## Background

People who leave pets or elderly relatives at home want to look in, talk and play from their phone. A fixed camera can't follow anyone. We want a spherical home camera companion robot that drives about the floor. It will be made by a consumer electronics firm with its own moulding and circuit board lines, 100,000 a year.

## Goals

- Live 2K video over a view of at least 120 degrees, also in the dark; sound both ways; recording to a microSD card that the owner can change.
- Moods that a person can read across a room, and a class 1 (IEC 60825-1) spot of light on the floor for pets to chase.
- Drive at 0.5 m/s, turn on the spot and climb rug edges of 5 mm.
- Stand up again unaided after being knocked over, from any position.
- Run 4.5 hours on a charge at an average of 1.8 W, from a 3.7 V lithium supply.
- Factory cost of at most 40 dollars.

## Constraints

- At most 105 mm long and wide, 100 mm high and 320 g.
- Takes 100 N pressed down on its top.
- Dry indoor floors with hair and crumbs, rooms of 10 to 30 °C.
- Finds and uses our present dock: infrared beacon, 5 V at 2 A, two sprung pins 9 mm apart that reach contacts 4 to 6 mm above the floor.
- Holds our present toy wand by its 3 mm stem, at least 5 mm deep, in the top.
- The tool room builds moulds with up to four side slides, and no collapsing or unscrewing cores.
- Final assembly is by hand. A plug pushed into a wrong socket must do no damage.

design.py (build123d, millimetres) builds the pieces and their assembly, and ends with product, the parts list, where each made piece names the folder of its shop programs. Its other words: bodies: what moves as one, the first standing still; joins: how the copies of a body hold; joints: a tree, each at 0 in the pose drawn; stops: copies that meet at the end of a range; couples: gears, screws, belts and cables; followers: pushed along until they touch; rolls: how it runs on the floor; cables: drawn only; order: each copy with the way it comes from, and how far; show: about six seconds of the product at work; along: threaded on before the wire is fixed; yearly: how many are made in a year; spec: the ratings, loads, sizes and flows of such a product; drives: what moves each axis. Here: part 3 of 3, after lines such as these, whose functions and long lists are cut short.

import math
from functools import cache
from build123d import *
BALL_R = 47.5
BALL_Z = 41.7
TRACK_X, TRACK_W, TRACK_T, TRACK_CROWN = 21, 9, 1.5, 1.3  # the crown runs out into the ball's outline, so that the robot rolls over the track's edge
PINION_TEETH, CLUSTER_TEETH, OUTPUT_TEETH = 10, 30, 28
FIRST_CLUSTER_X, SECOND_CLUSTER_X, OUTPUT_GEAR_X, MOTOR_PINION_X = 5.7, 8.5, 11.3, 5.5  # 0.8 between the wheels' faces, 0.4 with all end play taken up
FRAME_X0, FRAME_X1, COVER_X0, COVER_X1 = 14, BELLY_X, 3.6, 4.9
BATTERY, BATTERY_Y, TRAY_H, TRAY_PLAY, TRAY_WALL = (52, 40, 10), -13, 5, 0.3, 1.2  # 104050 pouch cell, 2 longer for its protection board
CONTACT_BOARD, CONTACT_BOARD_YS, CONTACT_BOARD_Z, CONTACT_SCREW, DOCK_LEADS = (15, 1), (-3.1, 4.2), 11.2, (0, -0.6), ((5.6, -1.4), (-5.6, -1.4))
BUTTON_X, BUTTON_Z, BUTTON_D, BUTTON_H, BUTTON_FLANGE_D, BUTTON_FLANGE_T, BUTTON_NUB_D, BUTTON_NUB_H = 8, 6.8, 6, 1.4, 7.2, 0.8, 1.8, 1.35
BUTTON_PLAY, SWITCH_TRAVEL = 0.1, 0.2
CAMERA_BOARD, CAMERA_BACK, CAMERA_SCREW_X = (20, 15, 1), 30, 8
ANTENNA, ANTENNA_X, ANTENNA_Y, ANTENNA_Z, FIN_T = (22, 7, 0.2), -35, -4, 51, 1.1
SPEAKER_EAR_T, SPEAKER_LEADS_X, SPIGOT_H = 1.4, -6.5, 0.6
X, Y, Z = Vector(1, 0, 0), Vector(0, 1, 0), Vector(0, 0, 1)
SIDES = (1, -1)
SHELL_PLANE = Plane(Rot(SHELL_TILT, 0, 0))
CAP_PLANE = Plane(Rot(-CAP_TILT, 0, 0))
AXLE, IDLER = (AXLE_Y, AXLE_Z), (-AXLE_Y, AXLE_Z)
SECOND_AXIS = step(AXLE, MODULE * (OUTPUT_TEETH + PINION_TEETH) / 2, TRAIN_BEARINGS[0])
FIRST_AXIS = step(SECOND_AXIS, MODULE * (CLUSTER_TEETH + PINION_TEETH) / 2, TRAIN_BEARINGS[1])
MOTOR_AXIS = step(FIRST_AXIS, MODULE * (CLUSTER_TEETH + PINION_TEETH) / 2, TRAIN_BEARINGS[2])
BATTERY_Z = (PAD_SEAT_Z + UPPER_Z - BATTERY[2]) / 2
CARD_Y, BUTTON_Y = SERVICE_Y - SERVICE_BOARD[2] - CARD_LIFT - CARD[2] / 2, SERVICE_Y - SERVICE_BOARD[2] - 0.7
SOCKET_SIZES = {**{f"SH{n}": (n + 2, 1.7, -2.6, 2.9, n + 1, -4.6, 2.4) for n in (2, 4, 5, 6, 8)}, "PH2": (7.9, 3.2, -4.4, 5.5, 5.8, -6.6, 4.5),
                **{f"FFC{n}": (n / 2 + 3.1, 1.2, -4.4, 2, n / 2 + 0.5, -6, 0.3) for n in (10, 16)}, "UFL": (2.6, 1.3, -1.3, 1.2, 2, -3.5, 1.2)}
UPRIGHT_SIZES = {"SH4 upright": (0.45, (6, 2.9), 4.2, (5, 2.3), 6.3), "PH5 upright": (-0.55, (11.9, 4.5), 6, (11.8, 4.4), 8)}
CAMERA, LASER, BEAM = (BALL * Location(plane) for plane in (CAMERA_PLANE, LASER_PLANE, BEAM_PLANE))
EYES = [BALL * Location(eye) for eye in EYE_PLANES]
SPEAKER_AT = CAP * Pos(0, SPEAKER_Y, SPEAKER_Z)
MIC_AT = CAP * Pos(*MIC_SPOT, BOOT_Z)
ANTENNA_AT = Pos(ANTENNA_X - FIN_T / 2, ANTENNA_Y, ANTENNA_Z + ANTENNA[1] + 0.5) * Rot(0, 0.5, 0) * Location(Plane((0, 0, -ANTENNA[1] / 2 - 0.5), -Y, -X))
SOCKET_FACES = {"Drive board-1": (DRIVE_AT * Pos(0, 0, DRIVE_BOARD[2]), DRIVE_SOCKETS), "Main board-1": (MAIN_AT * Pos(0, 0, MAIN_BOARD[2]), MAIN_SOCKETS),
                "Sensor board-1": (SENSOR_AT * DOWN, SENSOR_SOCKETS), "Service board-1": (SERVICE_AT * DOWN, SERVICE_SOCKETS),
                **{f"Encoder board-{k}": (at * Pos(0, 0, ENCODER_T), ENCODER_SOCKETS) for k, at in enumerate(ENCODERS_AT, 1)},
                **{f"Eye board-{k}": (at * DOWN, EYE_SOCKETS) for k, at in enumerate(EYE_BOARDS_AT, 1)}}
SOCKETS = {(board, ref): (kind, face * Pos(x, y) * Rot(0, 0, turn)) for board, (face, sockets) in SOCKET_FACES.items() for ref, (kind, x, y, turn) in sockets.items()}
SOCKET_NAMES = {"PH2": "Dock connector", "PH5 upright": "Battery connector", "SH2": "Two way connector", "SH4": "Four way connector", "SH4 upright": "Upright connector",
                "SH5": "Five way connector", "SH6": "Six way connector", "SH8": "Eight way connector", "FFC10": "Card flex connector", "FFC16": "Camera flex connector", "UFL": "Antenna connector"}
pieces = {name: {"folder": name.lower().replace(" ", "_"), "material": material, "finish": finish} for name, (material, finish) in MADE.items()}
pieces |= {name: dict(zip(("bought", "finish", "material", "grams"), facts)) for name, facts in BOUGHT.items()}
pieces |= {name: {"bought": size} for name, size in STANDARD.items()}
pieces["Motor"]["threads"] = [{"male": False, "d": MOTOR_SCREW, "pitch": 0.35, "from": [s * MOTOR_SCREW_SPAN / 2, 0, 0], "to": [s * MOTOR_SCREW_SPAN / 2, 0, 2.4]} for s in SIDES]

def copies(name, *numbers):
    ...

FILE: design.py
def socket_copy(key):
    kind = SOCKETS[key][0]
    return f"{SOCKET_NAMES[kind]}-{[k for k in SOCKETS if SOCKETS[k][0] == kind].index(key) + 1}"


def put(names, way=None, travel=20):
    names = [names] if isinstance(names, str) else list(names)
    return {"put": names} if way is None else {"put": names, "from": list(way), "travel": travel}


def group(name, *steps):
    return {"group": name, "steps": list(steps)}


def axis_of(place):
    return Plane(place).z_dir


def fitted_board(board, *more):
    """A board with its sockets soldered on, as a group."""
    return group(board.lower(), put(board), put([socket_copy(key) for key in SOCKETS if key[0] == board], axis_of(SOCKET_FACES[board][0]), 10), *more)


bodies, joins, joints, couples, drives, order = {"body": ["Chassis-1"]}, [], [], [], [], []
RATIO, EFFICIENCY = (CLUSTER_TEETH / PINION_TEETH) ** 2 * OUTPUT_TEETH / PINION_TEETH, 0.73
RATED_TORQUE, PEAK_TORQUE, RATED_RPM = 0.00082, 0.0026, 10900  # N m; each track then pulls 1.2 N at 566 mm/s
for n, (s, hand) in enumerate(zip(SIDES, ("left", "right")), 1):
    one = lambda name: f"{name}-{n}"
    first, second = copies("Cluster gear", 2 * n - 1, 2 * n)
    frame, cover, pins = f"{hand.title()} side frame-1", f"{hand.title()} gear cover-1", copies("Gear pin", 2 * n - 1, 2 * n)
    for name, members, x, centre in (("drive", ("Drive wheel", "Output shaft", "Output gear"), TRACK_X, AXLE), ("idler", ("Idler wheel",), TRACK_X, IDLER), ("second gear", None, SECOND_CLUSTER_X, SECOND_AXIS),
                                     ("first gear", None, FIRST_CLUSTER_X, FIRST_AXIS), ("rotor", ("Motor rotor", "Motor pinion", "Encoder magnet"), FRAME_X1, MOTOR_AXIS)):
        bodies[f"{hand} {name}"] = [one(m) for m in members] if members else [first if centre == FIRST_AXIS else second]
        joints.append({"name": f"{hand} {name}", "type": "hinge", "on": "body", "moves": f"{hand} {name}", "at": [s * x, *centre], "axis": [1, 0, 0]})
    couples += [{"follows": f"{hand} second gear", "drive": f"{hand} drive", "ratio": -OUTPUT_TEETH / PINION_TEETH, "between": [second, one("Output gear")]},
                {"follows": f"{hand} first gear", "drive": f"{hand} second gear", "ratio": -CLUSTER_TEETH / PINION_TEETH, "between": [first, second]},
                {"follows": f"{hand} rotor", "drive": f"{hand} first gear", "ratio": -CLUSTER_TEETH / PINION_TEETH, "between": [one("Motor pinion"), first]},
                {"follows": f"{hand} idler", "drive": f"{hand} drive", "between": [one("Idler wheel"), one("Drive wheel")], "belt": one("Track")}]
    drives.append({"joint": f"{hand} drive", "by": [one("Motor"), one("Motor rotor")], "brake": False,
                   "rated": round(RATED_TORQUE * RATIO * EFFICIENCY, 4), "peak": round(PEAK_TORQUE * RATIO * EFFICIENCY, 4), "speed": round(RATED_RPM * 6 / RATIO)})
    joins += [[one("Outer bush"), frame, "press"], [one("Inner bush"), cover, "press"], [one("Idler pin"), frame, "press"], *[[pin, frame, "press"] for pin in pins],
              [one("Output gear"), one("Output shaft"), "press"], [one("Drive wheel"), one("Output shaft"), "press"], [one("Motor pinion"), one("Motor rotor"), "press"],
              [one("Encoder magnet"), one("Motor rotor"), "press"], [one("Encoder board"), one("Motor"), "solder"],
              [one("Charging contact"), "Contact board-1", "solder"]]
    out, inward = X * s, X * -s
    order += [fitted_board(one("Encoder board")),
              group(f"{hand} motor", put([one("Motor"), one("Motor rotor")]), put(f"@encoder board-{n}", out, 10), put(one("Encoder magnet"), out, 10)),
              group(f"{hand} axle", put(one("Output shaft")), put(one("Output gear"), inward, 12)),
              group(f"{hand} cover", put(cover), put(one("Inner bush"), out, 8)),
              group(f"{hand} drive unit", put(frame), put([one("Outer bush"), *pins], inward, 15), put(f"@{hand} motor", out, 30), put(copies("Motor screw", 2 * n - 1, 2 * n), inward, 15),
                    put(f"@{hand} axle", inward, 22), put(second, inward, 12), put(first, inward, 12), put(one("Motor pinion"), inward, 10), put(f"@{hand} cover", inward, 10),
                    put(copies("Gear cover screw", 2 * n - 1, 2 * n), inward, 10), put([one("Drive wheel"), one("Idler wheel")], out, 25), put(one("Idler pin"), out, 30),
                    {"put": [one("Track")], "in_place": "wound"}),
              fitted_board(one("Eye board"), put(one("Eye mask"), axis_of(EYES[n - 1]), 10))]

BUTTON_TRAVEL = BUTTON_PLAY + SWITCH_TRAVEL
for name, member, travel in (("power button", "Power button-1", BUTTON_TRAVEL), ("power switch", "Switch plunger-1", SWITCH_TRAVEL)):
    bodies[name] = [member]
    joints.append({"name": name, "type": "slide", "on": "body", "moves": name, "at": [BUTTON_X, BUTTON_Y, BUTTON_Z], "axis": [0, 0, 1], "range": [0, travel]})
joins += [[socket_copy(key), key[0], "solder"] for key in SOCKETS]
joins += [["Card socket-1", "Service board-1", "solder"], ["Power switch-1", "Service board-1", "solder"], ["Video processor-1", "Main board-1", "solder"], ["Card cover-1", "Belly cover-1", "snap"],
          ["Battery pad-1", "Upper frame-1", "glue"], ["Battery pad-2", "Chassis-1", "glue"], ["Laser-1", "Upper frame-1", "glue"], ["Laser window-1", "Visor-1", "glue"], ["Camera bezel-1", "Visor-1", "glue"],
          ["Camera glass-1", "Camera bezel-1", "glue"], ["Speaker-1", "Speaker box-1", "glue"], ["Speaker hood-1", "Speaker box-1", "glue"], ["Microphone-1", "Microphone boot-1", "press"], ["Microphone boot-1", "Cap-1", "press"],
          ["Lens seal-1", "Lens barrel-1", "glue"], ["Antenna-1", "Upper frame-1", "glue"], ["Thermal pad-1", "Video processor-1", "glue"], ["Cap-1", "Upper frame-1", "snap"],
          ["Cap-1", "Visor-1", "snap"], ["Ranger-1", "Sensor board-1", "solder"], ["Ranger seal-1", "Ranger-1", "glue"]]
lens, shell_axis, cap_axis = axis_of(CAMERA), SHELL_PLANE.z_dir, CAP_PLANE.z_dir
order += [
    fitted_board("Sensor board-1", put("Ranger-1", -Y, 10), put("Ranger seal-1", -Y, 10)), fitted_board("Drive board-1"), fitted_board("Main board-1", put("Video processor-1", Z, 10)),
    fitted_board("Service board-1", put("Card socket-1", -Y, 10), put(["Power switch-1", "Switch plunger-1"], -Y, 10)),
    group("contacts", put("Contact board-1"), put(copies("Charging contact", 1, 2), -Z, 10)),
    group("belly", put("Belly cover-1"), put("@contacts", Z), put("Contact board screw-1", Z), put("Power button-1", Z), put("@service board-1", Z)),
    group("upper frame", put("Upper frame-1"), put("Battery pad-1", -Z, 10), put("Laser-1", Z, 40), put("Antenna-1", -X, 15), put("@sensor board-1", -Y), put(copies("Sensor screw", 1, 2), -Y)),
    group("visor", put("Visor-1"), put("Laser window-1", axis_of(LASER), 10), put("Camera bezel-1", lens, 10), put("Camera glass-1", lens, 10)),
    group("speaker", put("Speaker box-1"), put("Speaker-1", cap_axis, 10), put("Speaker hood-1", cap_axis, 10)),
    group("microphone", put("Microphone boot-1"), put("Microphone-1", -cap_axis, 10)),
    group("cap", put("Cap-1"), put("@microphone", -cap_axis, 40), put("@speaker", -cap_axis, 30), put(copies("Speaker screw", 1, 2), -cap_axis, 30)),
    put("Chassis-1"), put("@left drive unit", -Z, 35), put("@right drive unit", -Z, 35), put(copies("Side frame screw", 1, 2, 3, 4), Z, 30),
    put(copies("Keel weight", 1, 2), -Z, 25), put(copies("Keel screw", 1, 2, 3, 4), Z, 30),
    put("Lower shell-1", -Z, 60), put(copies("Shell screw", 1, 2, 3, 4), shell_axis, 40), put("@belly", -Z, 30), put(copies("Belly screw", 1, 2, 3, 4), -Z),
    put("Battery pad-2", Z, 35), put("Battery-1", Z, 35), put("@upper frame", Z, 25), put(copies("Upper frame screw", 1, 2, 3, 4), Z, 40),
    put("@drive board-1", Z, 30), put(copies("Drive board screw", 1, 2, 3, 4), Z, 35), put("@main board-1", Z), put("Thermal pad-1", Z), put("Heat spreader-1", Z),
    put(copies("Main board screw", 1, 2, 3, 4), Z, 25), put(["Camera-1", "Lens barrel-1", "Front lens-1"], Z, 30), put(copies("Camera screw", 1, 2), lens, 30), put("Lens seal-1", lens, 10),
    *[move for n, eye in enumerate(EYES, 1) for move in (put(f"@eye board-{n}", axis_of(eye)), put(copies("Eye screw", 2 * n - 1, 2 * n), axis_of(eye)))],
    put("@visor", shell_axis, 50), put(copies("Visor screw", 1, 2, 3), Z), put("@cap", cap_axis, 35), put("Memory card-1", -Z, 25), put("Card cover-1", -Z, 10),
]


def terminal(place, point, way, pitch=(0, 0, 0)):
    """Where leads leave a part, the way that they leave, and the step from one to the next."""
    plane = Plane(place)
    return plane.from_local_coords(point), *(plane.from_local_coords(vector) - plane.origin for vector in (way, pitch))


def plug(board, ref):
    """The terminal of a plug; its step runs from pin 1 to pin 2."""
    kind, place = SOCKETS[board, ref]
    pitch = X * (2 if kind[0] == "P" else 1)
    if kind in UPRIGHT_SIZES:
        return terminal(place, (0, UPRIGHT_SIZES[kind][0], UPRIGHT_SIZES[kind][4]), Z, pitch)
    return terminal(place, (0, SOCKET_SIZES[kind][5], SOCKET_SIZES[kind][3] / 2), -Y, pitch)


def bent(line, radius):
    """The points and directions of a lead that rounds the corners of a line."""
    through = [(line[0], (line[1] - line[0]).normalized())]
    for before, corner, after in zip(line, line[1:], line[2:]):
        come, go = (corner - before).normalized(), (after - corner).normalized()
        reach = radius * math.tan(math.radians(come.get_angle(go) / 2))
        crest = corner + (go - come).normalized() * (math.hypot(reach, radius) - radius)
        for point, way in ((corner - come * reach, come), (crest, (come + go).normalized()), (corner + go * reach, go)):
            if (point - through[-1][0]).length > 0.3:
                through.append((point, way))
    return [["body", list(point), list(way)] for point, way in (*through, (line[-1], (line[-1] - line[-2]).normalized()))]


def leads(d, colours, radius, start, first, corners, last, end):
    """Wires side by side from one terminal to the other, pin 1 to pin 1: straight for first and last, and by the corners between, over which they twist as far as that takes."""
    line = [start[0], start[0] + start[1] * first, *map(Vector, corners), end[0] + end[1] * last, end[0]]
    ways = [(after - before).normalized() for before, after in zip(line[1:], line[3:-1])]
    across = [start[2]] * 2
    for along in ways:
        across.append((across[-1] - along * across[-1].dot(along)).normalized() * d if len(colours) > 1 else start[2])
    if ways and across[-1].dot(end[2]) < 0:
        across[2:] = [side.rotate(Axis((0, 0, 0), along), 180 * k / (len(ways) + 1)) for k, (side, along) in enumerate(zip(across[2:], ways), 1)]
    across += [end[2]] * 2
    return [{"d": d, "finish": f"{colour} rubber", "through": bent([point + side * (k - (len(colours) - 1) / 2) for point, side in zip(line, across)], radius)} for k, colour in enumerate(colours)]


def pair_of(board, ref, first):
    """The terminal of two neighbouring pins of a four-way plug, from pin first on."""
    point, way, pitch = plug(board, ref)
    return point + pitch * (first - 2), way, pitch


# Rails
#   DOCK   5 V, 2 A            from the two charging contacts, by a 3 A fuse and a switch against reversal, to the switching charger, which takes 1.8 A at most and charges with 1 A
#   VBAT   3.7 V, 2450 mAh     from the cell, behind its protection board, two 2 A contacts a pole and a 5 A fuse; its thermistor stops the charger under 0 and over 45 C
#   SYS    3.0 to 4.3 V, 3.4 A from the charger's power path, which adds the cell to the dock at need: the motor driver (held to 1 A a motor) and the main switch
#   VSYS   3.0 to 4.3 V, 1.4 A behind the main switch, which is open when the cell is plugged in. The power key or the dock closes it, and the controller holds it or lets go.
#                              Switched off, the robot takes 0.07 mA. The main board (1.2 A at most) is fed by two 1 A contacts a pole
#   +3V3   0.2 A               drive board's regulator: controller, encoders, inertial sensor, sensor board, laser
#   +3V3   0.8 A, 1.8 and 1.0 V  main board's step-down converters: processor, radio, camera, eyes, card, dock receivers. The peak of 3.4 A drops 0.48 V in the 0.14 ohm of cell, plug,
#                              fuse and charger, and 0.15 V in switch and converter: 3.07 V remain of a half-full cell, and 3.0 are needed. Under 3.2 V on VSYS the controller throttles the motors
#   +2V8   1 mA                main board's quiet regulator, for the microphone alone
# Power: streaming takes 1.55 W from the cell (processor 0.7, radio 0.3, camera 0.2, eyes 0.1, converters 0.15, drive board 0.1), and driving for a sixth of the time 0.25 W more:
#   4.5 hours from the 90% of 9.07 Wh that lie above 3.5 V. On the dock the charger loses 0.35 W; 1.9 W at 9 K/W warm the air inside by 17 K, and the cell, which lies under the boards, by less.
# Loads and sensors
#   Motors (1 A at most)     a dual H-bridge with current regulation; outer wires of the six-way leads to J3 and J4 of the drive board
#   Encoders                 controller's timer inputs; inner wires of the same leads
#   Ranger, night lamps      controller's I2C bus and a switch on the sensor board; five-way lead to J6 of the drive board, so that it can't be swapped with a motor's
#   Laser                    low-side switch; J7 of the drive board
#   Camera, eyes, card       processor; flat cable to J2, four-way leads to J3 and J4, flat cable to J5 of the main board
#   Infrared-cut switch      an H-bridge on the main board; the camera's flat cable
#   Speaker, microphone      amplifier and processor; one four-way lead to J6 of the main board. Antenna: coaxial lead to J7
#   Dock receivers           processor; they stand on the main board and look back through the visor
#   Power key                by the card's flat cable and the harness to the main switch and the controller, which puts the H-bridges to sleep, as it does on
#                            stall or loss of the link. There is no brake and no other stop button.
# The dock's leads are soldered into the contact board on the bench. The cell is plugged in from above, after all boards and before the visor.
# The cap's one lead is plugged in from above too; it lies in a loop, so that the cap can be held 35 mm off meanwhile.
# The flat cables, 5.5 and 8.5 wide, are drawn by their thickness and without their folds
DRIVE, MAIN = "Drive board-1", "Main board-1"
PAIR, FOUR, FIVE, SIX = ("red", "black"), ("red", "black", "white", "yellow"), ("yellow", "blue", "red", "black", "green"), ("red", "yellow", "blue", "black", "green", "white")
CELL, EIGHT = ("red", "red", "white", "black", "black"), ("yellow", "blue", "green", "white", "black", "black", "red", "red")
POWER_WIRE, WIRE, FLAT, COAX = 1.0, 0.6, 0.3, 0.8
cables = [
    *leads(POWER_WIRE, CELL, 3.1, terminal(Pos(0, BATTERY_Y + BATTERY[1] / 2, BATTERY_Z + 6), (0, 0, 0), Y, X * -1.05), 16, [(-7, 35, 34.2), (-7, 40.4, 34.2), (-7, 40.4, 57.8)], 3.4, plug(DRIVE, "J1")),
    *[wire for s, colour, spot in zip(SIDES, PAIR, DOCK_LEADS) for wire in leads(
        POWER_WIRE, [colour], 3.1, terminal(Pos(*spot, CONTACT_BOARD_Z + CONTACT_BOARD[1]), (0, 0, 0), Z), 4,
        [(s * 0.6, 1.6, 21.6), (s * 0.6, 32.2, 21.6), (s * 0.6 + 2.4, 32.2, 31.4), (s + 5.2, 25.4, 37)], 6, terminal(SOCKETS[DRIVE, "J2"][1], (-s, -6.6, 2.75), -Y))],
    *[wire for n, (s, ref) in enumerate(zip(SIDES, ("J3", "J4")), 1) for wire in leads(WIRE, SIX, 2.2, plug(f"Encoder board-{n}", "J1"), 3.6, [(s * 28, 29.6, 49.5)], 10, plug(DRIVE, ref))],
    *leads(WIRE, EIGHT, 3.4, plug(DRIVE, "J5"), 4, [], 4, plug(MAIN, "J1")),
    *leads(WIRE, FIVE, 2, plug("Sensor board-1", "J1"), 2.6, [(-6.9, -36.6, 29.4), (-6.9, -36.2, 35), (-6.9, -35, 39), (-6.9, -35, 43), (-3, -29.5, 43), (-3, -23, 43)], 3.6, plug(DRIVE, "J6")),
    *leads(WIRE, PAIR, 2.2, terminal(BEAM, (0, -1.2, 0), -Z, X), 1.2, [(0, -30, 43.6), (0, -24, 44.6)], 4, plug(DRIVE, "J7")),
    *leads(FLAT, ["#c08a2e"], 1.6, terminal(CAMERA, (0, 0, CAMERA_BACK - 1), Y), 3.5, [], 3, plug(MAIN, "J2")),
    *leads(FLAT, ["white"], 1.4, plug("Service board-1", "J1"), 1.5, [(0, 29.2, 23.15), (0, 29.2, 29.6), (12.8, 33.5, 32)], 4.3, plug(MAIN, "J5")),
    *[wire for n, (s, ref) in enumerate(zip(SIDES, ("J3", "J4")), 1) for wire in leads(WIRE, FOUR, 2, plug(f"Eye board-{n}", "J1"), 3, [(s * 13, -19, 60), (s * 19.2, -19.5, 61.5)], 3.2, plug(MAIN, ref))],
    *leads(WIRE, PAIR, 2.4, terminal(SPEAKER_AT, (SPEAKER_LEADS_X, 0, -2.15), -Z, Y * WIRE), 9.5, [(-4, -14, 62), (-14, -14, 63), (-15.5, 8, 63.5)], 3.5, pair_of(MAIN, "J6", 1)),
    *leads(WIRE, ("white", "yellow"), 2.4, terminal(MIC_AT, (0, 0, 0), -Z, X), 3.7, [(-9, 11.4, 81.7), (-19, 7, 77), (-18, -12, 70), (-12.5, -12, 65), (-13.5, 8, 63.5)], 3.5, pair_of(MAIN, "J6", 3)),
    *leads(COAX, ["dark grey"], 3, terminal(ANTENNA_AT, (-9, 0, ANTENNA[2] + COAX / 2), -X), 9, [], 6, plug(MAIN, "J7")),
]

product = {
    "name": "Spherical home camera robot", "yearly": 100000, "pieces": pieces, "bodies": bodies, "joins": joins, "joints": joints, "couples": couples, "drives": drives,
    "stops": [{"joint": "power button", "at": 0, "between": ["Power button-1", "Belly cover-1"]}, {"joint": "power switch", "at": SWITCH_TRAVEL, "between": ["Switch plunger-1", "Power switch-1"]}],
    "followers": [{"joint": "power switch", "between": ["Switch plunger-1", "Power button-1"], "toward": -1}],
    "rolls": {"along": [0, -1, 0], "wheels": [["left drive", "Drive wheel-1"], ["right drive", "Drive wheel-2"]]},
    "cables": cables, "order": order,
    "show": [{"move": {"power button": BUTTON_TRAVEL}, "seconds": 0.3}, {"move": {"power button": 0}, "light": True, "seconds": 0.3},
             {"move": {"left drive": 360, "right drive": -360}, "seconds": 1}, {"move": {"left drive": 0, "right drive": 0}, "seconds": 1},
             {"move": {"roll": 120}, "seconds": 1.7}, {"move": {"roll": 0}, "seconds": 1.7}],
    "spec": {"size": [95, 95, 89.2], "grams": 282, "volts": 3.7, "watts": 1.8, "run_hours": 4.5,
             "loads": [{"on": "Cap-1", "newtons": 100, "way": [0, 0, -1], "at": [0, 0, BALL_Z + BALL_R]}, *[{"joint": drive["joint"], "newton_metres": drive["peak"]} for drive in drives]]},
}
